We build six-axis robot arms, lease them to factories and pay for their repair.
We need a harmonic drive gear unit for one joint, to sit between the servo motor and the next link.

1. Ratio 100 to 1, input speed up to 6,000 rpm.
2. Output torque: 47 N m rated, 97 N m at every start and stop, 172 N m at an emergency stop.
3. The unit alone carries the next link: 91 N m of tilt, from a weight about 100 mm out, and 3 kN along the axis.
4. Backlash at the output: 15 arcsec at most.
5. The motor gives 0.8 N m continuously and 1.6 N m briefly. Its 8 mm shaft has a 2 x 2 key and a threaded end. The shaft's shoulder stands 7.5 mm in front of our mounting face and its end 12 mm behind. It may sit 0.15 mm off the joint's axis, and its bearings take 200 N of thrust.
6. Fixed side: a 72 mm bore in the arm and a 56 mm bore in the motor adapter, both chamfered 1 mm. Eight M5 screws hold the unit to the arm and eight hold the adapter, alternating on an 82 mm circle. The adapter clears the arm screws' heads, has no groove and seals on a 65 x 2 O-ring.
7. Link side: eight M6 screws on a 32 mm circle, reaching 10 mm in, a 14 mm spigot 5 mm long, and a flat, closed face that seals on a 39.5 x 1 O-ring.
8. At most 105 mm across, 55 mm from shaft shoulder to link face, and 1.1 kg.
9. 15,000 hours on its first grease. None may leak out once the unit is mounted, in any position.
10. Our fitters exchange the unit whole. Nobody sets a gear mesh in the field.
11. 5,000 units a year, at no more than 350 euros each.

## Design

**Where the torque goes**

At 70% efficiency, which is an estimate, the motor must give 47 / 100 / 0.7 = 0.67 N m continuously and 97 / 100 / 0.7 = 1.39 N m at each start. The output turns at 60 rpm at most. The thin toothed piece bends twice per input turn. Even at an average of 1,000 rpm, 15,000 hours make 1.8 billion bends, so it has to be sized for endurance.

That piece can be a cup or a hat with an outward flange. The link's screws sit on a 32 mm circle, well inside the teeth. A hat would carry the torque outward only for another piece to bring it back in. I take the cup, with its closed end bolted to the output. The toothed ring stands still in the housing.

With 200 teeth on the cup and 202 in the ring, each turn of the oval cam walks the cup back by two teeth, which gives 100 to 1. Module 0.254 puts the cup's pitch circle at 50.8 mm.

Between cam and cup I first consider a greased sliding shoe, as it is cheap. At 47 N m the teeth carry 47 / 0.0254 = 1,850 N, and on 9° flanks they push inward with about 290 N. At a friction of 0.1 and a radius of 24.5 mm that costs 0.7 N m, on top of the 0.47 N m of useful torque, and the motor has only 0.8. So a thin ball bearing that bends with the cam goes there, bought at 35.56 x 49.07 mm.

**Teeth that close without play**

Both gears have double-arc teeth. The cam rises 0.23 mm over its mean radius. Over the balls this puts the tips 0.28 mm deep in mesh on the long axis and leaves them 0.18 mm clear on the short one.

I broach both sets of teeth, as one stroke cuts them all. The housing's throat is 53 mm wide and the roots of the ring's teeth lie at 51.9 mm, so the broach passes. A broach cuts straight teeth, while the cup bends as a cone. I therefore choose a wave of 0.9 module, with which the cone moves the teeth along their flanks. The fits are finer than normal scatter, so ring, cup and cam are gauged and matched in sets.

The cup is 42CrMo4, turned from bar that is already tempered to 36 to 38 HRC, so that no heat treatment warps the finished wall. Its weakest section in shear is the 0.35 mm diaphragm where the boss fillet ends, at 17 mm radius: 172,000 / (2π × 17² × 0.35) = 271 MPa, about half of the shear yield. The 0.3 mm wall sees 150 MPa. Bending the 0.585 mm rim by 0.27 mm at the mouth gives 206,000 × 0.29 × 3 × 0.27 / 24.8² = 79 MPa each way, before the notch effect of the roots. A thicker rim would raise that in proportion. The roots are shot peened.

Eight M5 screws with about 10 kN each hold the boss: 8 × 10 kN × 0.15 × 12 mm = 144 N m by friction, with the seat degreased. Four 3 mm dowels take the other 28 N m, 750 N each. Their holes are reamed through cup and output ring together, so all four share the load. A ground clamp plate spreads the screw force and centres the cup.

**A motor shaft that is off centre**

A cam keyed straight to the shaft would push one mesh zone 0.15 mm deeper, where the flanks have already closed. So the hub drives the cam through a floating ring with two pairs of crossed lugs, which takes up 0.2 mm. The play in its lugs is the unit's backlash. At 0.03 mm per pair and 16.9 mm radius, two pairs give 730 arcsec at the input and 7.3 at the output.

The hub and cam are C45. The coupling ring is pressed and sintered, and only its lug flanks are milled. A stamped brass washer and a circlip close the stack.

**Carrying the link**

Two rows of ball bearings could carry the tilt. A second row adds about 7 mm of length. From the 14 mm bore to the 70 mm body, that is 0.2 kg if solid and 0.15 kg if three quarters full. The unit would weigh 1.13 kg, over the limit.

One row of 36 crossed rollers on a 50 mm circle does the job. The equivalent load is 910 + 2 × 91,000 / 50 + 0.44 × 3,000 = 5.9 kN, against about 10 kN static: a safety of 1.7 with everything at once.

The output flange is itself the inner ring, forged in 100Cr6 with a hardened and ground track. The outer ring is split at the rollers' plane, so that rollers and moulded acetal separators can be laid in. Four M3 and twelve M2.5 screws clamp both halves to the housing. At their joint, 107 mm from the link's weight, the worst one sees 3,000 / 16 + 4 × 910 × 107 / (16 × 63.6) = 570 N, against 2,400 N of preload in an M2.5.

For the housing I weigh an aluminium flange with a steel ring against one ductile iron casting with the teeth cut in it. Aluminium is lighter, but it adds a ring, a fit and a joint for 172 N m. The mass limit holds without it, so price decides for the casting.

A 45 x 55 x 5 lip seal runs on the output ring at 0.14 m/s. One O-ring seals the split and one the housing joint. The unit has no cables or hoses.

**Stacking and exchange**

The unit is stacked from the motor side:

- seal half with its lip seal, output ring, rollers and separators, then the housing half, which four M2 screws hold shut;
- dowels, cup, clamp plate and its screws;
- the wave generator, which makes the cup oval;
- the housing, lowered while the hub is turned until both zones mesh.

The unit is then turned over once for the sixteen ring screws.

In the arm, the motor's end screw is reached through the output bore before the link goes on. Its washer must pass the clamp plate's 10 mm bore, and the hub's bore is chamfered to 9 mm. A 9.8 mm washer therefore bears on a rim only 0.4 mm wide. Its 11 mm² carry 200 N of thrust at 18 MPa; the screw's preload has yet to be set.

**Check against the brief**

1. Ratio and speed: 100 to 1 is met. Running at 6,000 rpm is to be tested.
2. Torque: 172 N m is met in the cup's shear and its joint, as worked. Tooth fatigue, and whether the teeth jump at 172 N m, are to be tested. I estimate a safety of only 1.2 at 97 N m, and it depends on the peening. The stress at the notched roots must be worked out first.
3. Link loads: met at rest, with a static safety of 1.7. The rollers' fatigue life still has to be worked out from the arm's duty cycle.
4. Backlash: 7.3 arcsec at nominal sizes, but missed at the worst stack. With every lug and slot flank 0.012 mm to the loose side it reaches 19 arcsec. At the tight side the lugs bind, so coupling rings must be selected to their slots.
5. Motor: 0.67 and 1.39 N m, to be tested with the efficiency. The hub takes the shaft: 8 mm bore, 2 mm keyway, from the shoulder to 0.6 mm past its end. The 0.15 mm offset is met, with 0.2 available. I estimate 180 N of thrust at 172 N m, against 200 N, to be tested.
6. Fixed side: met, with 72 and 56 mm h7 pilots, eight 5.5 mm holes and eight M5 threads alternating on 82 mm, and a groove for the 65 x 2 O-ring.
7. Link side: met, with eight M6 threads 12 mm deep on 32 mm, 9 mm of free 14 mm bore and a groove for the 39.5 x 1 O-ring.
8. Envelope: met, at 93 of 105 mm across, 45.5 of 55 mm long and 0.98 of 1.1 kg.
9. Life and leakage: to be tested, once the flexible bearing's life is calculated from its maker's rating. The M6 threads run through into the grease space and lie inside the link's O-ring, so the link's screws need sealant in the thread and under the head. The buyer hasn't confirmed this yet.
10. Exchange: met for the whole unit. The price is that cup, ring and cam, and cup and output ring, are no longer single spares.
11. Price: not costed; quotes for 5,000 a year must show the 350 euros. The teeth cut in the casting, the sintered coupling ring, the moulded separators and the stamped washer serve it.

design.py (build123d, millimetres) builds the pieces and their assembly, and ends with product, the parts list, where each made piece names the folder of its shop programs. Its other words: bodies: what moves as one, the first standing still; joins: how the copies of a body hold; joints: a tree, each at 0 in the pose drawn; flexible: thin and springy; couples: gears, screws, belts and cables; order: each copy with the way it comes from, and how far; show: about six seconds of the product at work; stands: false if it is held, hung or bolted down; mounted: what a wall, door or bench holds; hosted: borne by the machine named in part_of; bends: pressed aside as the other moves; part_of: the larger machine; yearly: how many are made in a year; spec: the ratings, loads, sizes and flows of such a product; tolerances: datums, sizes and fits that matter, by piece.

FILE: design.py
"""Cup-type strain wave gear unit with Oldham input and crossed roller output bearing: size 20, 100 to 1, 47 N m."""

import math

from build123d import *


# Levels along the axis count from the input face of the flange, positive toward the motor.
EDGE = 0.5  # chamfer of outer edges
BREAK = 0.2  # edges of races and dowels
LEAD = 0.3  # lead-in of spigots and seats
BLEND_R = 0.5  # at the foot of both pilots of the flange
FIT = 0.01  # play of a pilot in its seat, on the diameter
DRILL_POINT = 140

# Ratings: 6000 rpm at the input
RATED_TORQUE = 47  # N m
PEAK_TORQUE = 97  # N m, at start and stop
MOMENTARY_TORQUE = 172  # N m, at an emergency stop
TILT_TORQUE = 91  # N m on the output bearing
LINK_ARM = 100  # from the rollers to the next link's weight, an estimate
AXIAL_LOAD = 3000  # N, an estimate
EFFICIENCY = 0.7  # an estimate

# Gearing
# Cup and ring have the same double-arc tooth: a convex arc at the tip and a full round root, joined by a flank of about 9 degrees.
# Over the balls, the cam pushes the cup's teeth 0.28 deep into the ring at both ends of its long axis, and draws them 0.18 clear on the short one.
# The cup bends as a cone: 0.27 out at its mouth, 0.17 at the inner end of its teeth. Each turn of the cam walks it back by two teeth.
# With a wave of 0.9 module the cone moves the teeth along their flanks, so these close without backlash over the whole face: on the long axis
# at the mouth, 17 degrees to each side of it over the balls, and 26 at the inner end. The tips enter the mesh at least 0.045 apart.
# Ring, cup and cam are gauged and matched in sets, which takes up the scatter of their sizes.
MODULE = 0.254  # 100 diametral pitch
CUP_TEETH = 200
RING_TEETH = CUP_TEETH + 2
RATIO = CUP_TEETH / (RING_TEETH - CUP_TEETH)
WAVE = 0.23  # rise of the oval over its mean radius
ADDENDUM = 0.6 * MODULE  # to the turned tips; stub teeth, which pass each other between the mesh zones
DEDENDUM = 0.28
TIP_ARC_R = 0.2
TIP_ARC_RISE = 0.175  # of its crest over the pitch circle: the broaches pass over the turned tips
ROOT_ARC_R = 0.18
CUP_PITCH_R = MODULE * CUP_TEETH / 2
RING_PITCH_R = MODULE * RING_TEETH / 2
CUP_TIP_R = CUP_PITCH_R + ADDENDUM
RING_TIP_R = RING_PITCH_R - ADDENDUM

# Housing
FLANGE_D = 93
FLANGE_T = 10
FLANGE_PCD = 82
FLANGE_HOLES = 8  # as many M5 threads lie between them
PILOT_D = 56  # h7, centres the motor adapter
PILOT_H = 3
FACE_GROOVE_ID = 64.5  # takes the adapter's O-ring 65 x 2
FACE_GROOVE_OD = 69.5
FACE_GROOVE_DEPTH = 1.5
REAR_PILOT_D = 72  # h7
REAR_PILOT_L = 4
BODY_D = 70
JOINT_Z = -21.5  # face that the output bearing is screwed to
SPIGOT_D = 56
SPIGOT_H = 2
THROAT_D = 53
TEETH_Z = -7.5  # inner end of the ring's teeth
POCKET_D = 58.5  # grease pocket and run-out of the teeth
POCKET_Z = -19
POCKET_R = 2
BODY_CORD = 1.5  # O-ring between housing and bearing
BODY_GROOVE_W = 2
BODY_GROOVE_DEPTH = 1.15

# Screws: thread, pitch, clearance hole, head diameter, head height, key
M2 = (2, 0.4, 2.4, 3.8, 2, 1.5)
M2_5 = (2.5, 0.45, 2.9, 4.5, 2.5, 2)
M3 = (3, 0.5, 3.4, 5.5, 3, 2.5)
M5 = (5, 0.8, 5.5, 8.5, 5, 4)
M6 = (6, 1.0, 6.6, 10, 6, 5)
RING_SCREW_PCD = 64
RING_SCREWS = 4  # their heads stand proud of the rear shoulder
RING_SCREW_ANGLE = -21
RING_SCREW_L = 18
RING_TAP_DEPTH = 7
RING_DRILL_DEPTH = 8.5

# Sunk screws between the ring screws, which also hold the bearing on the housing
SCREW_STEP = 22.5
SUNK_ANGLES = [360 * k / RING_SCREWS + n * SCREW_STEP for k in range(RING_SCREWS) for n in (1, 2, 3)]
SUNK_PCD = 63.5
SUNK_L = 16
SUNK_BORE_D = 5
SUNK_BORE_DEPTH = 2.7

# Screws that keep the split outer ring shut until it is on the housing
CLOSING_PCD = 64.5
CLOSING_ANGLES = [360 * k / RING_SCREWS + 1.5 * SCREW_STEP for k in range(RING_SCREWS)]
CLOSING_L = 6
CLOSING_BORE_D = 4.3
CLOSING_BORE_DEPTH = 2.4
CLOSING_TAP_DEPTH = 4.2
CLOSING_DRILL_DEPTH = 5.5

# Crossed roller bearing, 10 kN static
ROLLER_Z = -28.5  # plane of the rollers, where the outer V is split
ROLLER_PCD = 50
ROLLER_D = 3.5
ROLLER_L = 3.4
ROLLER_EDGE = 0.3  # leaves it as long as a flank of the tracks
ROLLERS = 36
TRACK = ROLLER_D / math.sqrt(2)  # from a roller's centre to the corners of the V tracks; the grade of the rollers sets the preload
RING_GAP = 0.5  # between inner and outer ring
RELIEF_W = RING_GAP  # groove at the bottom of each V; inner and outer flanks lie square opposite each other
RELIEF_DEPTH = 0.1
OUTER_BORE_D = ROLLER_PCD + RING_GAP
INNER_RIM_D = ROLLER_PCD - RING_GAP
RECESS_DEPTH = SPIGOT_H + 0.5
SPLIT_PILOT_D = 59  # ground spigot that centres the halves on each other
SPLIT_PILOT_H = 2  # from the rollers' plane to the faces that the screws clamp
SPLIT_RING_ID = 56  # O-ring between the halves, stretched on a step of that spigot
SPLIT_CORD = 1
SPLIT_STEP_D = 56.2
SPLIT_STEP_H = 0.8
SHOULDER_Z = -34
NOSE_D = 58
NOSE_Z = -37.5
SEAL_ID = 45
SEAL_OD = 55
SEAL_W = 5
SEAL_SEAT_L = SEAL_W + 0.3  # H8; the seal is pressed home on its floor
SEAL_LEAD_L = 0.8  # 20 degree lead-in
SEAL_CASE_T = 1.3
SEAL_LIP_RISE = 1
SEAL_LIP_T = 0.6
SEAL_EDGE_Z = 3.6
SEAL_SPRING_D = 1
SEPARATOR_W = 3.2  # square, like the room between the tracks
SEPARATOR_CORNER_R = 0.5
SEPARATOR_L = 1.9
GATE_POCKET_W = 1.4  # in one side: keeps the stub of the mould's gate off the tracks
GATE_POCKET_DEPTH = 0.4
GATE_POCKET_R = 0.2
SEPARATOR_WEB = 0.8  # between its dishes: leaves 0.7 of slack in the whole train
DISH_R = ROLLER_D / 2 + 0.02
DISH_CROWN_R = 10  # along the roller, which leans toward the bearing's axis

# Output ring
OUTPUT_Z = -38
OUTPUT_BORE_D = 14  # H7
OUTPUT_PCD = 32
OUTPUT_HOLES = 8  # M6, through: the next link's screws take thread sealant, and its face shuts the bore
OUTPUT_GROOVE_ID = 39.5  # takes the next link's O-ring 39.5 x 1
OUTPUT_GROOVE_W = 1.5
OUTPUT_GROOVE_DEPTH = 0.75
SEAT_Z = -26  # face under the cup
SEAT_D = 39.5
RIM_H = 1.5
CUP_TAP_DEPTH = 7.5
CUP_DRILL_DEPTH = 9

# Flexspline and its clamp
CUP_BORE_D = 49.07
CUP_WALL = 0.3
CUP_L = PILOT_H - SEAT_Z
CUP_CORNER_R = 1.2
CUP_TEETH_L = 10
CUP_TAPER_L = 2.5  # from the toothed rim down to the wall
CUP_HRC = (36, 38)  # quenched and tempered, at the rim; the roots of the teeth are shot peened as well
BOSS_D = 32
BOSS_T = 3
BOSS_FILLET = 1
DIAPHRAGM_T = 0.35
CUP_SCREW_PCD = 24
CUP_SCREWS = 8
CUP_SCREW_ANGLE = 22.5
CUP_SCREW_L = 12
DOWEL_D = 3  # m6, pressed into H7 holes that are reamed through cup and output ring together
DOWEL_PILOT_D = 2.9  # as both are drilled before they are paired
DOWEL_L = 8
DOWEL_LEAD_L = 0.5
DOWEL_LEAD_ANGLE = 15
DOWEL_PCD = 18.6
DOWELS = 4  # with the screws' friction they carry the momentary torque
DOWEL_SEAT = 5.1  # length in the output ring
DOWEL_HOLE_DEPTH = 5.5  # its floor and the clamp plate shut the dowel in
CLAMP_D = 33
CLAMP_T = 3
CLAMP_EDGE_R = 1  # keeps the edge off the flexing diaphragm
CLAMP_SPIGOT_L = 6
CLAMP_BORE_D = 10

# Flexible ball bearing
FLEX_ID = 35.56
FLEX_OD = CUP_BORE_D
FLEX_INNER_W = 8.1
FLEX_OUTER_W = 7.2
RACE_T = 1.35
BALL_D = 4.763
BALLS = 23
BALL_PCD = (FLEX_ID + FLEX_OD) / 2
RACE_GROOVE_R = 0.52 * BALL_D
CAGE_W = 3.4
CAGE_BACK = 3.3  # crown of the cage above the balls' plane
CAGE_CROWN_R = 1.6
CAGE_PLAY = 0.05  # round each ball
CAGE_PRONG = 1.2  # its prongs below that plane

# Hub, coupling and cam
KEY_ANGLE = 148
HUB_END_Z = 7.5
HUB_L = 20.1
HUB_D = 22
SHAFT_D = 8  # H7, for the motor shaft
KEY_W = 2  # DIN 6885 key 2 x 2
KEY_DEPTH = 1
KEY_CORNER_R = 0.1  # where its chamfer ends
HUB_FLANGE_D = 38
HUB_FLANGE_T = 3.5
CAM_FACE_Z = 2.9
CAM_D = FLEX_ID + 0.02  # mean; a light press fit, which takes up the balls' play
CAM_SHOULDER_D = 37.4  # takes the cup's pull on the bearing
CAM_SHOULDER_T = 0.6
CAM_W = FLEX_INNER_W + CAM_SHOULDER_T
FLOAT = 0.2  # shaft offset that the coupling takes up
END_PLAY = 0.15  # at each face of the coupling ring
LUG_W = 6
LUG_H = 2.7
LUG_PLAY = 0.03  # sets the unit's backlash
FLANK_PLACE = 0.012  # each way, on the flanks of lugs and slots
SLOT_DEPTH = 3  # in the cam
SLOT_START_R = 11.3  # in the hub's flange
SLOT_CORNER_R = 2
LUG_START_R = SLOT_START_R + SLOT_CORNER_R + FLOAT
LUG_END_R = 17.2
COUPLING_D = 44
COUPLING_BOSS_D = 35
COUPLING_STEP = 0.4
COUPLING_LAND = 0.15  # flat at the foot of its lead-ins, for the punch
WASHER_D = 30
WASHER_T = 1
CIRCLIP_ANGLE = 120
CIRCLIP_T = 1.2
CIRCLIP_GROOVE_D = 21  # DIN 471 groove for a 22 shaft
CIRCLIP_GROOVE_W = 1.3
CIRCLIP_BACK = 2.8
CIRCLIP_LUG_H = 4.2
CIRCLIP_LUG_W = 5.2
CIRCLIP_GAP = 2
CIRCLIP_EYE_D = 2
CIRCLIP_EYE_ANGLE = 17

AXIS_HEIGHT = FLANGE_D / 2
HOUSING_HALF_W = JOINT_Z - ROLLER_Z
SEAL_HALF_W = ROLLER_Z - NOSE_Z
SEAL_HALF_RIM_W = ROLLER_Z - SHOULDER_Z
OUTPUT_SEAT_H = SEAT_Z - OUTPUT_Z
OUTPUT_TRACK_H = ROLLER_Z - OUTPUT_Z
SEAL_Z = NOSE_Z + SEAL_SEAT_L - SEAL_W
OUTPUT_STEP_H = SEAL_Z + SEAL_W - OUTPUT_Z + LEAD
HUB_Z = HUB_END_Z - HUB_L
CAM_Z = CAM_FACE_Z - CAM_W
BALL_Z = CAM_FACE_Z - FLEX_INNER_W / 2
COUPLING_Z = HUB_Z + HUB_FLANGE_T + END_PLAY
COUPLING_T = CAM_Z - END_PLAY - COUPLING_Z
FLOAT_BORE_D = HUB_D + 2 * FLOAT
CIRCLIP_Z = CAM_FACE_Z + WASHER_T
OUTPUT_ANGLE = -(KEY_ANGLE - 90) / RATIO  # puts the cup's teeth in the ring's gaps on the cam's long axis
LOW = (Align.CENTER, Align.CENTER, Align.MIN)
HIGH = (Align.CENTER, Align.CENTER, Align.MAX)


def polar(radius, degrees):
    return radius * math.cos(math.radians(degrees)), radius * math.sin(math.radians(degrees))


def section(*corners):
    """Half section (r, z) of a turned piece. A third number rounds that corner."""
    with BuildSketch(Plane.XZ) as sketch:
        Polygon(*[corner[:2] for corner in corners], align=None)
        for r, z, radius in (corner for corner in corners if len(corner) == 3):
            fillet(sketch.vertices().sort_by_distance((r, z, 0))[0], radius)
    return sketch.sketch


def drilled(d, depth, down=True):
    """A blind hole with the drill's point, its mouth at the origin."""
    way = -1 if down else 1
    point = d / 2 / math.tan(math.radians(DRILL_POINT / 2))
    with BuildPart() as hole:
        revolve(section((0, 0), (d / 2, 0), (d / 2, way * depth), (0, way * (depth + point))), Axis.Z)
    return hole.part


def tapped(screw, tap_depth, drill_depth, down=True):
    """A blind thread and the core hole beyond it."""
    with BuildPart() as hole:
        add(drilled(screw[0] - screw[1], drill_depth, down))
        Cylinder(screw[0] / 2, tap_depth, align=HIGH if down else LOW)
    return hole.part


def tooth_outline(teeth, crest_r, crest_arc, trough_r, trough_arc):
    """The wavy outline of a wheel's teeth, or of a ring's gaps, the first crest on +x: two arcs a tooth, joined by their common tangents."""
    pitch = 360 / teeth
    crest, trough = Vector(crest_r - crest_arc, 0), Vector(polar(trough_r + trough_arc, pitch / 2))
    span = trough - crest
    normal = Vector(polar(1, math.degrees(math.atan2(span.Y, span.X) - math.acos((crest_arc + trough_arc) / span.length))))
    high, low = crest + normal * crest_arc, trough - normal * trough_arc
    next_high, next_low = (Vector(point.X, -point.Y).rotate(Axis.Z, pitch) for point in (high, low))
    with BuildLine() as tooth:
        ThreePointArc((high.X, -high.Y), (crest_r, 0), high)
        Line(high, low)
        ThreePointArc(low, polar(trough_r, pitch / 2), next_low)
        Line(next_low, next_high)
    with BuildSketch() as outline:
        make_face([edge.rotate(Axis.Z, k * pitch) for k in range(teeth) for edge in tooth.edges()])
    return outline.sketch


def cup_teeth():
    return tooth_outline(CUP_TEETH, CUP_PITCH_R + TIP_ARC_RISE, TIP_ARC_R, CUP_PITCH_R - DEDENDUM, ROOT_ARC_R)


def ring_gaps():
    return tooth_outline(RING_TEETH, RING_PITCH_R + DEDENDUM, ROOT_ARC_R, RING_PITCH_R - TIP_ARC_RISE, TIP_ARC_R)


def housing_section():
    rim, pilot, rear, body, spigot, throat, pocket = (d / 2 for d in (FLANGE_D, PILOT_D, REAR_PILOT_D, BODY_D, SPIGOT_D - FIT, THROAT_D, POCKET_D))
    end, step, floor = JOINT_Z - SPIGOT_H, -FLANGE_T - REAR_PILOT_L, JOINT_Z + BODY_GROOVE_DEPTH
    return [(RING_TIP_R, PILOT_H - EDGE), (RING_TIP_R + EDGE, PILOT_H), (pilot - LEAD, PILOT_H), (pilot, PILOT_H - LEAD), (pilot, 0, BLEND_R),
            (FACE_GROOVE_ID / 2, 0), (FACE_GROOVE_ID / 2, -FACE_GROOVE_DEPTH), (FACE_GROOVE_OD / 2, -FACE_GROOVE_DEPTH), (FACE_GROOVE_OD / 2, 0),
            (rim - EDGE, 0), (rim, -EDGE), (rim, EDGE - FLANGE_T), (rim - EDGE, -FLANGE_T), (rear, -FLANGE_T, BLEND_R), (rear, step), (body, step - rear + body),
            (body, JOINT_Z), (spigot + BODY_GROOVE_W, JOINT_Z), (spigot + BODY_GROOVE_W, floor), (spigot, floor), (spigot, end + LEAD), (spigot - LEAD, end),
            (throat, end), (throat, POCKET_Z), (pocket, POCKET_Z + pocket - throat), (pocket, TEETH_Z, POCKET_R), (RING_TIP_R + EDGE, TEETH_Z), (RING_TIP_R, TEETH_Z + EDGE)]


def make_housing():
    """Flanged housing with the circular spline in its pilot. Origin: the input face of the flange."""
    with BuildPart() as housing:
        revolve(section(*housing_section()), Axis.Z)
        with PolarLocations(FLANGE_PCD / 2, FLANGE_HOLES):
            Hole(M5[2] / 2)
        with PolarLocations(FLANGE_PCD / 2, FLANGE_HOLES, 180 / FLANGE_HOLES):
            Hole(M5[0] / 2)
        with Locations(Location((0, 0, JOINT_Z), RING_SCREW_ANGLE)):
            with PolarLocations(RING_SCREW_PCD / 2, RING_SCREWS):
                add(tapped(M3, RING_TAP_DEPTH, RING_DRILL_DEPTH, down=False), mode=Mode.SUBTRACT)
            with Locations([polar(SUNK_PCD / 2, angle) for angle in SUNK_ANGLES]):
                add(tapped(M2_5, RING_TAP_DEPTH, RING_DRILL_DEPTH, down=False), mode=Mode.SUBTRACT)
        with BuildSketch(Plane.XY.offset(TEETH_Z - EDGE)):
            add(ring_gaps())
        extrude(amount=PILOT_H - TEETH_Z + 2 * EDGE, mode=Mode.SUBTRACT)
    return housing.part


def outer_track():
    """One flank of the outer V, from the bore to the relief; the rollers' plane is z = 0."""
    apex = ROLLER_PCD / 2 + TRACK
    return [(OUTER_BORE_D / 2, apex - OUTER_BORE_D / 2), (apex - RELIEF_W / 2, RELIEF_W / 2)]


def split_spigot():
    """The housing half's spigot, from its tip to the face that the screws clamp."""
    step, pilot = SPLIT_STEP_D / 2, (SPLIT_PILOT_D - FIT) / 2
    return [(step, RELIEF_W / 2), (step, SPLIT_STEP_H), (pilot - BREAK, SPLIT_STEP_H), (pilot, SPLIT_STEP_H + BREAK), (pilot, SPLIT_PILOT_H)]


def housing_half_section():
    body, seat, floor = BODY_D / 2, SPIGOT_D / 2, HOUSING_HALF_W - RECESS_DEPTH
    return [*outer_track(), *split_spigot(), (body, SPLIT_PILOT_H), (body, HOUSING_HALF_W), (seat + LEAD, HOUSING_HALF_W), (seat, HOUSING_HALF_W - LEAD),
            (seat, floor), (OUTER_BORE_D / 2, floor)]


def make_housing_half():
    """Half of the outer bearing ring that sits on the housing's spigot, and centres the other half on its own. Origin: the rollers' plane."""
    with BuildPart() as ring:
        revolve(section(*housing_half_section()), Axis.Z)
        with PolarLocations(RING_SCREW_PCD / 2, RING_SCREWS):
            Hole(M3[2] / 2)
        with Locations([polar(SUNK_PCD / 2, angle) for angle in SUNK_ANGLES]):
            Hole(M2_5[2] / 2)
        with Locations([(*polar(CLOSING_PCD / 2, angle), HOUSING_HALF_W) for angle in CLOSING_ANGLES]):
            CounterBoreHole(M2[2] / 2, CLOSING_BORE_D / 2, CLOSING_BORE_DEPTH)
    return ring.part


def seal_half_section():
    body, nose, seat, floor, pilot = BODY_D / 2, NOSE_D / 2, SEAL_OD / 2, SEAL_HALF_W - SEAL_SEAT_L, SPLIT_PILOT_D / 2
    relief = ROLLER_PCD / 2 + TRACK + RELIEF_DEPTH
    return [*outer_track(), (relief, RELIEF_W / 2), (relief, 0), (pilot, 0), (pilot, LEAD - SPLIT_PILOT_H), (pilot + LEAD, -SPLIT_PILOT_H), (body, -SPLIT_PILOT_H),
            (body, SEAL_HALF_RIM_W - LEAD), (body - LEAD, SEAL_HALF_RIM_W), (nose, SEAL_HALF_RIM_W), (nose, SEAL_HALF_W - EDGE),
            (nose - EDGE, SEAL_HALF_W), (seat + LEAD, SEAL_HALF_W), (seat, SEAL_HALF_W - SEAL_LEAD_L), (seat, floor), (OUTER_BORE_D / 2, floor)]


def make_seal_half():
    """Half of the outer bearing ring that holds the lip seal; it faces the other half, so its angles run the other way. Origin: the rollers' plane."""
    with BuildPart() as ring:
        revolve(section(*seal_half_section()), Axis.Z)
        with PolarLocations(RING_SCREW_PCD / 2, RING_SCREWS):
            Hole(M3[2] / 2)
        with Locations([(*polar(SUNK_PCD / 2, -angle), SEAL_HALF_RIM_W) for angle in SUNK_ANGLES]):
            CounterBoreHole(M2_5[2] / 2, SUNK_BORE_D / 2, SUNK_BORE_DEPTH)
        with Locations([(*polar(CLOSING_PCD / 2, -angle), -SPLIT_PILOT_H) for angle in CLOSING_ANGLES]):
            add(tapped(M2, CLOSING_TAP_DEPTH, CLOSING_DRILL_DEPTH, down=False), mode=Mode.SUBTRACT)
    return ring.part


def inner_track():
    """The inner V with its relief, from the output side to the cup's side."""
    apex, rim = ROLLER_PCD / 2 - TRACK, INNER_RIM_D / 2
    flank = [(rim, rim - apex), (apex + RELIEF_W / 2, RELIEF_W / 2), (apex - RELIEF_DEPTH, RELIEF_W / 2)]
    return [(r, OUTPUT_TRACK_H - z) for r, z in flank] + [(r, OUTPUT_TRACK_H + z) for r, z in reversed(flank)]


def output_ring_section():
    bore, journal, rim, groove, top = OUTPUT_BORE_D / 2, SEAL_ID / 2, INNER_RIM_D / 2, OUTPUT_GROOVE_ID / 2, OUTPUT_SEAT_H + RIM_H
    return [(bore, EDGE), (bore + EDGE, 0), (groove, 0), (groove, OUTPUT_GROOVE_DEPTH), (groove + OUTPUT_GROOVE_W, OUTPUT_GROOVE_DEPTH), (groove + OUTPUT_GROOVE_W, 0),
            (journal - LEAD, 0), (journal, 2 * LEAD), (journal, OUTPUT_STEP_H), (rim, OUTPUT_STEP_H), *inner_track(), (rim, top - LEAD), (rim - LEAD, top),
            (SEAT_D / 2 + RIM_H, top), (SEAT_D / 2, OUTPUT_SEAT_H), (bore + LEAD, OUTPUT_SEAT_H), (bore, OUTPUT_SEAT_H - LEAD)]


def make_output_ring():
    """Inner bearing ring and output flange. Origin: the output face."""
    with BuildPart() as ring:
        revolve(section(*output_ring_section()), Axis.Z)
        with PolarLocations(OUTPUT_PCD / 2, OUTPUT_HOLES):
            Hole(M6[0] / 2)
        with Locations((0, 0, OUTPUT_SEAT_H)):
            with PolarLocations(CUP_SCREW_PCD / 2, CUP_SCREWS, CUP_SCREW_ANGLE):
                add(tapped(M5, CUP_TAP_DEPTH, CUP_DRILL_DEPTH), mode=Mode.SUBTRACT)
            with PolarLocations(DOWEL_PCD / 2, DOWELS):
                add(drilled(DOWEL_D, DOWEL_HOLE_DEPTH), mode=Mode.SUBTRACT)
    return ring.part


def make_roller():
    with BuildPart() as roller:
        Cylinder(ROLLER_D / 2, ROLLER_L)
        chamfer(roller.edges().filter_by(GeomType.CIRCLE), ROLLER_EDGE)
    return roller.part


def make_separator():
    """Spacer between two rollers, dished crosswise at its ends. Its axis is the tangent of the roller circle."""
    centre = SEPARATOR_WEB / 2 + DISH_R - DISH_CROWN_R
    with BuildPart() as separator:
        with BuildSketch():
            RectangleRounded(SEPARATOR_W, SEPARATOR_W, SEPARATOR_CORNER_R)
            with Locations((SEPARATOR_W / 2, 0)):
                RectangleRounded(2 * GATE_POCKET_DEPTH, GATE_POCKET_W, GATE_POCKET_R, mode=Mode.SUBTRACT)
        extrude(amount=SEPARATOR_L / 2, both=True)
        with Locations(Location((0, 0, centre), (0, 90, 0)), Location((0, 0, -centre), (90, 0, 0))):
            Torus(DISH_CROWN_R, DISH_R, mode=Mode.SUBTRACT)
    return separator.part


def flexspline_section():
    bore, boss, inside, under = OUTPUT_BORE_D / 2, BOSS_D / 2, CUP_BORE_D / 2, BOSS_T - DIAPHRAGM_T
    wall, teeth = inside + CUP_WALL, CUP_L - CUP_TEETH_L
    return [(bore, LEAD), (bore + LEAD, 0), (boss - LEAD, 0), (boss, LEAD), (boss, under, BOSS_FILLET), (wall, under, CUP_CORNER_R + CUP_WALL),
            (wall, teeth - CUP_TAPER_L), (CUP_TIP_R, teeth), (CUP_TIP_R, CUP_L - LEAD), (CUP_TIP_R - LEAD, CUP_L),
            (inside + LEAD / 2, CUP_L), (inside, CUP_L - 2 * LEAD), (inside, BOSS_T, CUP_CORNER_R), (bore + LEAD, BOSS_T), (bore, BOSS_T - LEAD)]


def make_flexspline():
    """The thin toothed cup, round as it is cut: the wave generator bends its rim out by WAVE into two mesh zones. Origin: the face of its boss."""
    with BuildPart() as cup:
        revolve(section(*flexspline_section()), Axis.Z)
        with PolarLocations(CUP_SCREW_PCD / 2, CUP_SCREWS, CUP_SCREW_ANGLE):
            Hole(M5[2] / 2)
        with PolarLocations(DOWEL_PCD / 2, DOWELS):
            Hole(DOWEL_D / 2)
        with BuildSketch(Plane.XY.offset(CUP_L)):
            Circle(CUP_TIP_R + 2 * MODULE)
            add(cup_teeth(), mode=Mode.SUBTRACT)
        extrude(amount=-CUP_TEETH_L - CUP_TAPER_L, mode=Mode.SUBTRACT)
    return cup.part


def clamp_plate_section():
    bore, spigot, rim = CLAMP_BORE_D / 2, (OUTPUT_BORE_D - FIT) / 2, CLAMP_D / 2
    return [(bore, -CLAMP_SPIGOT_L), (spigot - EDGE, -CLAMP_SPIGOT_L), (spigot, EDGE - CLAMP_SPIGOT_L), (spigot, 0), (rim, 0, CLAMP_EDGE_R),
            (rim, CLAMP_T - LEAD), (rim - LEAD, CLAMP_T), (bore + EDGE, CLAMP_T), (bore, CLAMP_T - EDGE)]


def make_clamp_plate():
    """Spreads the screws' force over the boss; its spigot centres the cup on the output ring. Origin: the clamping face."""
    with BuildPart() as plate:
        revolve(section(*clamp_plate_section()), Axis.Z)
        with PolarLocations(CUP_SCREW_PCD / 2, CUP_SCREWS, CUP_SCREW_ANGLE):
            Hole(M5[2] / 2)
    return plate.part


def hub_section():
    bore, neck, flange, groove, low = SHAFT_D / 2, HUB_D / 2, HUB_FLANGE_D / 2, CIRCLIP_GROOVE_D / 2, CIRCLIP_Z - HUB_Z + CIRCLIP_T - CIRCLIP_GROOVE_W
    return [(bore, EDGE), (bore + EDGE, 0), (flange - LEAD, 0), (flange, LEAD), (flange, HUB_FLANGE_T - LEAD), (flange - LEAD, HUB_FLANGE_T), (neck, HUB_FLANGE_T),
            (neck, low), (groove, low), (groove, low + CIRCLIP_GROOVE_W), (neck, low + CIRCLIP_GROOVE_W), (neck, HUB_L - EDGE), (neck - EDGE, HUB_L),
            (bore + EDGE, HUB_L), (bore, HUB_L - EDGE)]


def make_hub():
    """Keyed input hub with the driving flange of the Oldham coupling. Origin: its inner end; the keyway is on +x, the slots on y."""
    with BuildPart() as hub:
        revolve(section(*hub_section()), Axis.Z)
        with BuildSketch():
            Rectangle(SHAFT_D / 2 + KEY_DEPTH, KEY_W, align=(Align.MIN, Align.CENTER))
        extrude(amount=HUB_L, mode=Mode.SUBTRACT)
        with BuildSketch(Plane.XY.offset(HUB_L)):
            with Locations((-EDGE, 0)):
                RectangleRounded(SHAFT_D / 2 + KEY_DEPTH + 2 * EDGE, KEY_W + 2 * EDGE, EDGE + KEY_CORNER_R, align=(Align.MIN, Align.CENTER))
        extrude(amount=-EDGE, taper=45, mode=Mode.SUBTRACT)
        with BuildSketch():
            with PolarLocations(HUB_FLANGE_D / 2, 2, 90):
                RectangleRounded(HUB_FLANGE_D - 2 * SLOT_START_R, LUG_W, SLOT_CORNER_R)
        extrude(amount=HUB_FLANGE_T, mode=Mode.SUBTRACT)
    return hub.part


def lug_pair(stock):
    """A pair of coupling lugs on x, their tips chamfered, their roots sunk into the ring."""
    with BuildPart() as lugs:
        with BuildSketch(Plane.YZ) as lug:
            Rectangle(LUG_W - LUG_PLAY + 2 * stock, LUG_H + COUPLING_STEP, align=(Align.CENTER, Align.MAX))
            chamfer(lug.vertices().group_by(Axis.Y)[0], LEAD + stock)
        extrude(amount=COUPLING_D / 2, both=True)
        Cylinder(LUG_END_R, COUPLING_D, mode=Mode.INTERSECT)
        Box(2 * LUG_START_R, COUPLING_D, COUPLING_D, mode=Mode.SUBTRACT)
    return lugs.part


def make_coupling_ring(lug_stock=0.0):
    """Oldham ring: two lugs below, on x, slide in the hub's flange; two above, on y, slide in the cam. Origin: its lower thrust face."""
    bore, boss, rim = FLOAT_BORE_D / 2, COUPLING_BOSS_D / 2, COUPLING_D / 2
    face = [(bore, COUPLING_STEP), (bore + COUPLING_LAND, COUPLING_STEP), (bore + COUPLING_LAND + COUPLING_STEP, 0), (boss, 0),
            (boss + COUPLING_STEP, COUPLING_STEP), (rim, COUPLING_STEP)]
    with BuildPart() as ring:
        revolve(section(*face, *[(r, COUPLING_T - z) for r, z in reversed(face)]), Axis.Z)
        with Locations((0, 0, COUPLING_STEP), Location((0, 0, COUPLING_T - COUPLING_STEP), (180, 0, 90))):
            add(lug_pair(lug_stock))
    return ring.part


def make_cam():
    """Oval plug of the wave generator with a shoulder for its bearing, its long axis on y, its coupling slots on the unloaded short axis. Origin: its inner face."""
    with BuildPart() as cam:
        Cylinder(CAM_SHOULDER_D / 2, CAM_SHOULDER_T, align=LOW)
        with BuildSketch(Plane.XY.offset(CAM_SHOULDER_T)):
            Ellipse(CAM_D / 2 - WAVE, CAM_D / 2 + WAVE)
        extrude(amount=FLEX_INNER_W)
        Hole(FLOAT_BORE_D / 2)
        rims = cam.edges().filter_by(Axis.Z, reverse=True).group_by(Axis.Z)
        chamfer([*rims[-1], rims[0].sort_by(SortBy.RADIUS)[0]], LEAD)
        Box(2 * CAM_D, LUG_W, SLOT_DEPTH, align=LOW, mode=Mode.SUBTRACT)
    return cam.part


def make_washer():
    """Thrust washer between the floating cam and the circlip."""
    with BuildPart() as washer:
        Cylinder(WASHER_D / 2, WASHER_T, align=LOW)
        Hole((HUB_D + FLOAT) / 2)
    return washer.part


def make_race(seat_r, way, width):
    """A thin race as the cam bends it, its track facing outward (way 1) or inward (-1). Origin: the balls' plane."""
    land, floor = seat_r + way * RACE_T, BALL_PCD / 2 - way * BALL_D / 2
    with BuildPart() as track:
        Torus(floor + way * RACE_GROOVE_R, RACE_GROOVE_R)
    oval = Matrix([[1 - WAVE / floor, 0, 0, 0], [0, 1 + WAVE / floor, 0, 0], [0, 0, 1, 0]])
    with BuildPart() as race:
        with BuildSketch(Plane.XY.offset(-width / 2)):
            Ellipse(max(seat_r, land) - WAVE, max(seat_r, land) + WAVE)
            Ellipse(min(seat_r, land) - WAVE, min(seat_r, land) + WAVE, mode=Mode.SUBTRACT)
        extrude(amount=width)
        chamfer(race.edges().filter_by(Axis.Z, reverse=True), BREAK)
        add(track.part.transform_geometry(oval), mode=Mode.SUBTRACT)
    return race.part


def ball_centres():
    angles = [90 + 360 * k / BALLS for k in range(BALLS)]
    return [polar(BALL_PCD / 2 - WAVE * math.cos(math.radians(2 * angle)), angle) for angle in angles]


def make_ball():
    with BuildPart() as ball:
        Sphere(BALL_D / 2)
    return ball.part


def make_cage():
    """Snap cage with its round back toward the motor. Origin: the balls' plane."""
    inner, outer = (BALL_PCD - CAGE_W) / 2, (BALL_PCD + CAGE_W) / 2
    with BuildPart() as cage:
        revolve(section((inner, -CAGE_PRONG), (outer, -CAGE_PRONG), (outer, CAGE_BACK, CAGE_CROWN_R), (inner, CAGE_BACK, CAGE_CROWN_R)), Axis.Z)
        with Locations(ball_centres()):
            Sphere(BALL_D / 2 + CAGE_PLAY, mode=Mode.SUBTRACT)
    return cage.part


def make_circlip():
    """Retaining ring as it sits in its groove, the gap on +x."""
    inner = CIRCLIP_GROOVE_D / 2
    with BuildPart() as circlip:
        with BuildSketch():
            with Locations((-0.25 * CIRCLIP_BACK, 0)):
                Circle(inner + 0.75 * CIRCLIP_BACK)
            Rectangle(2 * inner, CIRCLIP_GAP + 2 * CIRCLIP_LUG_W, align=(Align.MIN, Align.CENTER))
            Circle(inner + CIRCLIP_LUG_H, mode=Mode.INTERSECT)
            Circle(inner, mode=Mode.SUBTRACT)
            Rectangle(2 * inner, CIRCLIP_GAP, align=(Align.MIN, Align.CENTER), mode=Mode.SUBTRACT)
            with Locations([polar(inner + CIRCLIP_LUG_H / 2, side * CIRCLIP_EYE_ANGLE) for side in (1, -1)]):
                Circle(CIRCLIP_EYE_D / 2, mode=Mode.SUBTRACT)
        extrude(amount=CIRCLIP_T)
    return circlip.part


def make_lip_seal():
    """Rotary shaft seal, its air side on z = 0, its sprung lip toward the grease."""
    shaft, seat, heel = SEAL_ID / 2, SEAL_OD / 2, SEAL_ID / 2 + SEAL_LIP_RISE
    back = heel + SEAL_LIP_T
    with BuildPart() as seal:
        revolve(section((heel, 0), (seat, 0), (seat, SEAL_W - EDGE), (seat - LEAD, SEAL_W), (seat - SEAL_CASE_T, SEAL_W), (seat - SEAL_CASE_T, SEAL_CASE_T),
                        (back, SEAL_CASE_T), (back, SEAL_W - LEAD), (heel, SEAL_W - LEAD), (shaft, SEAL_EDGE_Z), (heel, SEAL_CASE_T)), Axis.Z)
        with Locations((0, 0, SEAL_EDGE_Z - BREAK)):
            Torus(back + SEAL_SPRING_D / 4, SEAL_SPRING_D / 2)  # garter spring
    return seal.part


def make_o_ring(bore, cord):
    with BuildPart() as ring:
        Torus((bore + cord) / 2, cord / 2)
    return ring.part


def make_cap_screw(screw, length):
    """ISO 4762."""
    d, _, _, head_d, head_h, key = screw
    with BuildPart() as cap:
        revolve(section((0, -length), (0.38 * d, -length), (d / 2, 0.12 * d - length), (d / 2, 0), (head_d / 2, 0), (head_d / 2, head_h, 0.1 * d), (0, head_h)), Axis.Z)
        with BuildSketch(Plane.XY.offset(head_h)):
            RegularPolygon(key / 2, 6, major_radius=False)
        extrude(amount=-0.55 * head_h, mode=Mode.SUBTRACT)
    return cap.part


def make_dowel():
    """ISO 8734, its lead on z = 0."""
    radius = DOWEL_D / 2
    tip = radius - DOWEL_LEAD_L * math.tan(math.radians(DOWEL_LEAD_ANGLE))
    with BuildPart() as dowel:
        revolve(section((0, 0), (tip, 0), (radius, DOWEL_LEAD_L), (radius, DOWEL_L, BREAK), (0, DOWEL_L)), Axis.Z)
    return dowel.part


def level(z, turn=0.0):
    """A place on the unit's axis, which lies along y with the input toward -y."""
    return Location((0, 0, AXIS_HEIGHT), (90, 0, 0)) * Location((0, 0, z), (0, 0, turn))


def roller_place(k):
    return level(ROLLER_Z, 360 * k / ROLLERS) * Location((ROLLER_PCD / 2, 0, 0), (0, -45 if k % 2 else 45, 0))


def separator_place(k):
    chord = ROLLER_PCD / 2 * math.cos(math.pi / ROLLERS)
    return level(ROLLER_Z, 360 * (k + 0.5) / ROLLERS) * Location((chord, 0, 0), (90, 0, 45 if k % 2 else -45))


if __name__ == "__main__":
    roller, separator, ball, dowel = make_roller(), make_separator(), make_ball(), make_dowel()
    ring_screw, sunk_screw = make_cap_screw(M3, RING_SCREW_L), make_cap_screw(M2_5, SUNK_L)
    closing_screw, cup_screw = make_cap_screw(M2, CLOSING_L), make_cap_screw(M5, CUP_SCREW_L)
    flip = Rotation(180, 0, 0)
    assembly = Compound(children=[
        level(0) * make_housing(),  # Housing-1
        level(ROLLER_Z, RING_SCREW_ANGLE) * make_housing_half(),  # Outer ring housing half-1
        level(ROLLER_Z, RING_SCREW_ANGLE) * flip * make_seal_half(),  # Outer ring seal half-1
        level(ROLLER_Z + SPLIT_STEP_H / 2) * make_o_ring(SPLIT_RING_ID, SPLIT_CORD),  # Split O-ring-1
        level(JOINT_Z + BODY_GROOVE_DEPTH / 2) * make_o_ring(SPIGOT_D, BODY_CORD),  # Body O-ring-1
        level(SEAL_Z) * make_lip_seal(),  # Lip seal-1
        *[level(SHOULDER_Z) * place * flip * ring_screw for place in PolarLocations(RING_SCREW_PCD / 2, RING_SCREWS, RING_SCREW_ANGLE)],  # Ring screw
        *[level(SHOULDER_Z + SUNK_BORE_DEPTH, RING_SCREW_ANGLE + angle) * Pos(SUNK_PCD / 2, 0) * flip * sunk_screw for angle in SUNK_ANGLES],  # Sunk ring screw
        *[level(JOINT_Z - CLOSING_BORE_DEPTH, RING_SCREW_ANGLE + angle) * Pos(CLOSING_PCD / 2, 0) * closing_screw for angle in CLOSING_ANGLES],  # Closing screw
        *[roller_place(k) * roller for k in range(ROLLERS)],  # Roller
        *[separator_place(k) * separator for k in range(ROLLERS)],  # Separator
        level(OUTPUT_Z, OUTPUT_ANGLE) * make_output_ring(),  # Output ring-1
        *[level(SEAT_Z - DOWEL_SEAT, OUTPUT_ANGLE) * place * dowel for place in PolarLocations(DOWEL_PCD / 2, DOWELS)],  # Dowel
        level(SEAT_Z, OUTPUT_ANGLE) * make_flexspline(),  # Flexspline-1
        level(SEAT_Z + BOSS_T, OUTPUT_ANGLE) * make_clamp_plate(),  # Clamp plate-1
        *[level(SEAT_Z + BOSS_T + CLAMP_T, OUTPUT_ANGLE) * place * cup_screw for place in PolarLocations(CUP_SCREW_PCD / 2, CUP_SCREWS, CUP_SCREW_ANGLE)],  # Cup screw
        level(HUB_Z, KEY_ANGLE) * make_hub(),  # Hub-1
        level(COUPLING_Z, KEY_ANGLE + 90) * make_coupling_ring(),  # Coupling ring-1
        level(CAM_Z, KEY_ANGLE) * make_cam(),  # Cam-1
        level(BALL_Z, KEY_ANGLE) * make_race(FLEX_ID / 2, 1, FLEX_INNER_W),  # Flexible inner race-1
        level(BALL_Z, KEY_ANGLE) * make_race(FLEX_OD / 2, -1, FLEX_OUTER_W),  # Flexible outer race-1
        *[level(BALL_Z, KEY_ANGLE) * Pos(*centre) * ball for centre in ball_centres()],  # Ball
        level(BALL_Z, KEY_ANGLE) * make_cage(),  # Ball cage-1
        level(CAM_FACE_Z) * make_washer(),  # Thrust washer-1
        level(CIRCLIP_Z, CIRCLIP_ANGLE) * make_circlip(),  # Circlip-1
    ])


def copies(name, count):
    return [f"{name}-{k + 1}" for k in range(count)]


def loading_way(turn):
    """The open side of the V track at that angle while the housing half is off: outward and toward the motor."""
    x, z = polar(1, turn)
    return [x / math.sqrt(2), -1 / math.sqrt(2), z / math.sqrt(2)]


def separator_step(k):
    """A separator drops into the track beside its roller and slides up to it."""
    turn = 360 * (k + 0.5) / ROLLERS
    x, z = polar(0.7 if k % 2 else -0.7, turn + 90)
    return {"put": [f"Separator-{k + 1}"], "path": [[x, 0, z], [8 * v for v in loading_way(turn)]]}


def gauged_flanks(width, z, turn):
    """The four flanks of a pair of coupling lugs or slots that lies at that angle."""
    middle = (LUG_START_R + LUG_END_R) / 2
    points = [Vector(end * middle, side * width / 2, z).rotate(Axis.Z, turn) for end in (1, -1) for side in (1, -1)]
    return [{"at": [round(v, 3) for v in point], "place": FLANK_PLACE} for point in points]


MOTOR_SIDE, OUTPUT_SIDE = [0, -1, 0], [0, 1, 0]
CENTRE, OUTPUT_FACE = [0, 0, AXIS_HEIGHT], [0, -OUTPUT_Z, AXIS_HEIGHT]
STEEL = "#b1aeac steel"  # bright, oiled
FLEXIBLE_BEARING = "flexible ball bearing for strain wave gears, 35.56 x 49.07 x 8.1"
FLEXIBLE_PARTS = ["Flexible inner race-1", "Flexible outer race-1", "Ball cage-1", *copies("Ball", BALLS)]

product = {
    "name": "Strain wave gear unit, cup type, size 20, 100 to 1",
    "yearly": 5000,
    "part_of": "robot joint with its servo motor",
    "stands": False,
    "mounted": ["Housing-1"],
    "pieces": {
        "Housing": {"folder": "housing", "material": "ductile iron", "finish": STEEL},
        "Outer ring housing half": {"folder": "housing_half", "material": "bearing steel 100Cr6", "finish": STEEL},
        "Outer ring seal half": {"folder": "seal_half", "material": "bearing steel 100Cr6", "finish": STEEL},
        "Output ring": {"folder": "output_ring", "material": "bearing steel 100Cr6", "finish": STEEL},
        "Separator": {"folder": "separator", "material": "acetal (POM)", "finish": "white plastic"},
        "Flexspline": {"folder": "flexspline", "material": "alloy steel 42CrMo4", "finish": STEEL, "flexible": True},
        "Clamp plate": {"folder": "clamp_plate", "material": "steel C45", "finish": STEEL},
        "Hub": {"folder": "hub", "material": "steel C45", "finish": STEEL},
        "Coupling ring": {"folder": "coupling_ring", "material": "sintered steel", "finish": STEEL},
        "Cam": {"folder": "cam", "material": "steel C45", "finish": STEEL},
        "Thrust washer": {"folder": "thrust_washer", "material": "brass C260", "finish": "#cfc268 brass"},
        "Flexible inner race": {"bought": FLEXIBLE_BEARING, "material": "bearing steel", "finish": STEEL},
        "Flexible outer race": {"bought": FLEXIBLE_BEARING, "material": "bearing steel", "finish": STEEL},
        "Ball": {"bought": FLEXIBLE_BEARING, "material": "bearing steel", "finish": STEEL},
        "Ball cage": {"bought": FLEXIBLE_BEARING, "material": "PA6-GF30", "finish": "#a9a6a4 plastic"},
        "Roller": {"bought": f"cylindrical bearing roller {ROLLER_D} x {ROLLER_L}, crowned, graded, 62 HRC", "material": "bearing steel", "finish": STEEL},
        "Circlip": {"bought": "external retaining ring 22 x 1.2, groove 21 x 1.3", "material": "spring steel", "finish": "dark grey steel"},
        "Lip seal": {"bought": "rotary shaft seal 45 x 55 x 5, type A, nbr", "material": "rubber", "finish": "black rubber", "grams": 7},
        "Split O-ring": {"bought": "ORING 56x1", "material": "rubber NBR"},
        "Body O-ring": {"bought": "ORING 56x1.5", "material": "rubber NBR"},
        "Dowel": {"bought": f"hardened dowel pin {DOWEL_D} m6 x {DOWEL_L}, steel, ISO 8734", "material": "hardened steel, 60 HRC", "finish": "ground steel", "grams": 0.44},
        # All screws are class 12.9 and go in with thread locker: M5 at 10 N m, M3 at 2 N m, M2.5 at 1.2 N m, M2 at 0.5 N m.
        "Ring screw": {"bought": f"ISO4762 M3x{RING_SCREW_L}", "finish": STEEL},
        "Sunk ring screw": {"bought": f"ISO4762 M2.5x{SUNK_L}", "finish": STEEL},
        "Closing screw": {"bought": f"ISO4762 M2x{CLOSING_L}"},
        "Cup screw": {"bought": f"ISO4762 M5x{CUP_SCREW_L}"},
    },
    "bodies": {
        "housing": ["Housing-1"],
        "output": ["Output ring-1", "Flexspline-1", "Clamp plate-1", *copies("Cup screw", CUP_SCREWS), *copies("Dowel", DOWELS)],
        # Only the oval of the outer race goes round with the cam: its steel stays with the cup, and balls and cage roll between
        "wave generator": ["Hub-1", "Coupling ring-1", "Cam-1", "Thrust washer-1", "Circlip-1", *FLEXIBLE_PARTS],
    },
    "joins": [
        ["Lip seal-1", "Outer ring seal half-1", "press"],  # its rubber case is sold 0.2 to 0.35 over the seat, and is drawn squeezed
        *[[dowel, "Output ring-1", "press"] for dowel in copies("Dowel", DOWELS)],
        ["Flexible inner race-1", "Cam-1", "press"],  # up to the shoulder, and with retaining compound against the thrust of braking
        ["Circlip-1", "Hub-1", "snap"],
    ],
    "joints": [
        # The motor's shaft carries the hub on a key, and holds it along the axis with an end screw.
        {"name": "input", "type": "hinge", "on": "housing", "moves": "wave generator", "at": CENTRE, "axis": MOTOR_SIDE, "hosted": True},
        {"name": "output", "type": "hinge", "on": "housing", "moves": "output", "at": [0, -ROLLER_Z, AXIS_HEIGHT], "axis": MOTOR_SIDE},
    ],
    "couples": [
        # The outer race has no teeth: it bends the cup, whose teeth then mesh with those of the fixed housing
        {"follows": "output", "drive": "input", "ratio": -1 / RATIO, "between": ["Flexspline-1", "Flexible outer race-1"]},
    ],
    "bends": [["Flexspline-1", "Flexible outer race-1"]],  # the cup is drawn round, as it is cut; fitted, it is oval with the race all the time
    # Teeth, coupling and both bearings are greased as they go in; the grease is no piece
    # The unit is stacked from the motor side on a pallet that carries the seal half and the output face; it is turned over once, for the ring screws.
    "order": [
        {"put": ["Outer ring seal half-1"]},
        {"put": ["Lip seal-1"], "from": OUTPUT_SIDE, "travel": 15},  # before the seal half goes on the pallet
        {"put": ["Output ring-1"], "from": MOTOR_SIDE, "travel": 20},  # behind a fitting cone; the seal's lip centres it
        *[{"put": [f"Roller-{k + 1}"], "from": loading_way(360 * k / ROLLERS), "travel": 8} for k in range(1, ROLLERS, 2)],
        *[separator_step(k) for k in range(ROLLERS)],
        *[{"put": [f"Roller-{k + 1}"], "from": loading_way(360 * k / ROLLERS), "travel": 8} for k in range(0, ROLLERS, 2)],
        {"group": "housing half with seal", "steps": [{"put": ["Outer ring housing half-1"]}, {"put": ["Split O-ring-1"], "from": OUTPUT_SIDE, "travel": 10}]},
        {"put": ["@housing half with seal"], "from": MOTOR_SIDE, "travel": 15},
        {"put": copies("Closing screw", len(CLOSING_ANGLES)), "from": MOTOR_SIDE, "travel": 15},
        {"put": copies("Dowel", DOWELS), "from": MOTOR_SIDE, "travel": 15},
        {"put": ["Flexspline-1"], "from": MOTOR_SIDE, "travel": 20},  # its boss and the ring's seat are degreased; it is pushed home by the boss
        {"put": ["Clamp plate-1"], "from": MOTOR_SIDE, "travel": 40},
        {"put": copies("Cup screw", CUP_SCREWS), "from": MOTOR_SIDE, "travel": 45},
        {"group": "wave generator", "steps": [
            {"put": ["Hub-1"]},
            {"put": ["Coupling ring-1"], "from": MOTOR_SIDE, "travel": 25},
            {"group": "cam with bearing", "steps": [{"put": ["Cam-1"]}, {"put": FLEXIBLE_PARTS, "from": MOTOR_SIDE, "travel": 15}]},
            {"put": ["@cam with bearing"], "from": MOTOR_SIDE, "travel": 20},
            {"put": ["Thrust washer-1"], "from": MOTOR_SIDE, "travel": 12},
            {"put": ["Circlip-1"], "from": MOTOR_SIDE, "travel": 12},
        ]},
        {"put": ["@wave generator"], "from": MOTOR_SIDE, "travel": 30},  # it makes the cup oval, so that its teeth can enter the ring
        {"group": "housing with seal", "steps": [{"put": ["Housing-1"]}, {"put": ["Body O-ring-1"], "from": OUTPUT_SIDE, "travel": 10}]},
        {"put": ["@housing with seal"], "from": MOTOR_SIDE, "travel": 40},  # the hub is turned slowly until both mesh zones enter, and these centre it
        {"put": [*copies("Ring screw", RING_SCREWS), *copies("Sunk ring screw", len(SUNK_ANGLES))], "from": OUTPUT_SIDE, "travel": 25},
    ],
    "tolerances": {
        "Hub": {"features": gauged_flanks(LUG_W, HUB_FLANGE_T / 2, 90)},
        "Cam": {"features": gauged_flanks(LUG_W, SLOT_DEPTH / 2, 0)},
        "Coupling ring": {"features": gauged_flanks(LUG_W - LUG_PLAY, -LUG_H / 2, 0) + gauged_flanks(LUG_W - LUG_PLAY, COUPLING_T + LUG_H / 2, 90)},
        # Before the bearing is built, cup and output ring are clamped on a mandrel through their centre bores, reamed for the dowels, washed and marked as a pair.
        "together": [["Flexspline", "Output ring"]],
    },
    "show": [{"move": {"input": 360}, "seconds": 1.5, "steady": True}, {"move": {"input": 4500}, "seconds": 4.5, "steady": True}],
    "spec": {
        "size": [FLANGE_D, HUB_END_Z - OUTPUT_Z, FLANGE_D],
        "grams": 980,
        "mates": [["Housing-1", f"PCD {FLANGE_PCD}"], ["Output ring-1", f"PCD {OUTPUT_PCD}"]],
        # The motor is the host's: "rated" is what it must give for the rated torque.
        "work": [{"drive": "input", "by": "motor", "out": "output", "travel": 360 / RATIO, "newtons": 1000 * RATED_TORQUE, "rated": 1000 * RATED_TORQUE / RATIO / EFFICIENCY}],
        "loads": [
            {"joint": "output", "newton_metres": PEAK_TORQUE},
            {"joint": "output", "newton_metres": MOMENTARY_TORQUE},
            {"on": "Output ring-1", "newtons": AXIAL_LOAD, "way": OUTPUT_SIDE, "at": OUTPUT_FACE},
            {"on": "Output ring-1", "newtons": 1000 * TILT_TORQUE / LINK_ARM, "way": [0, 0, -1], "at": [0, LINK_ARM - ROLLER_Z, AXIS_HEIGHT]},
        ],
    },
}
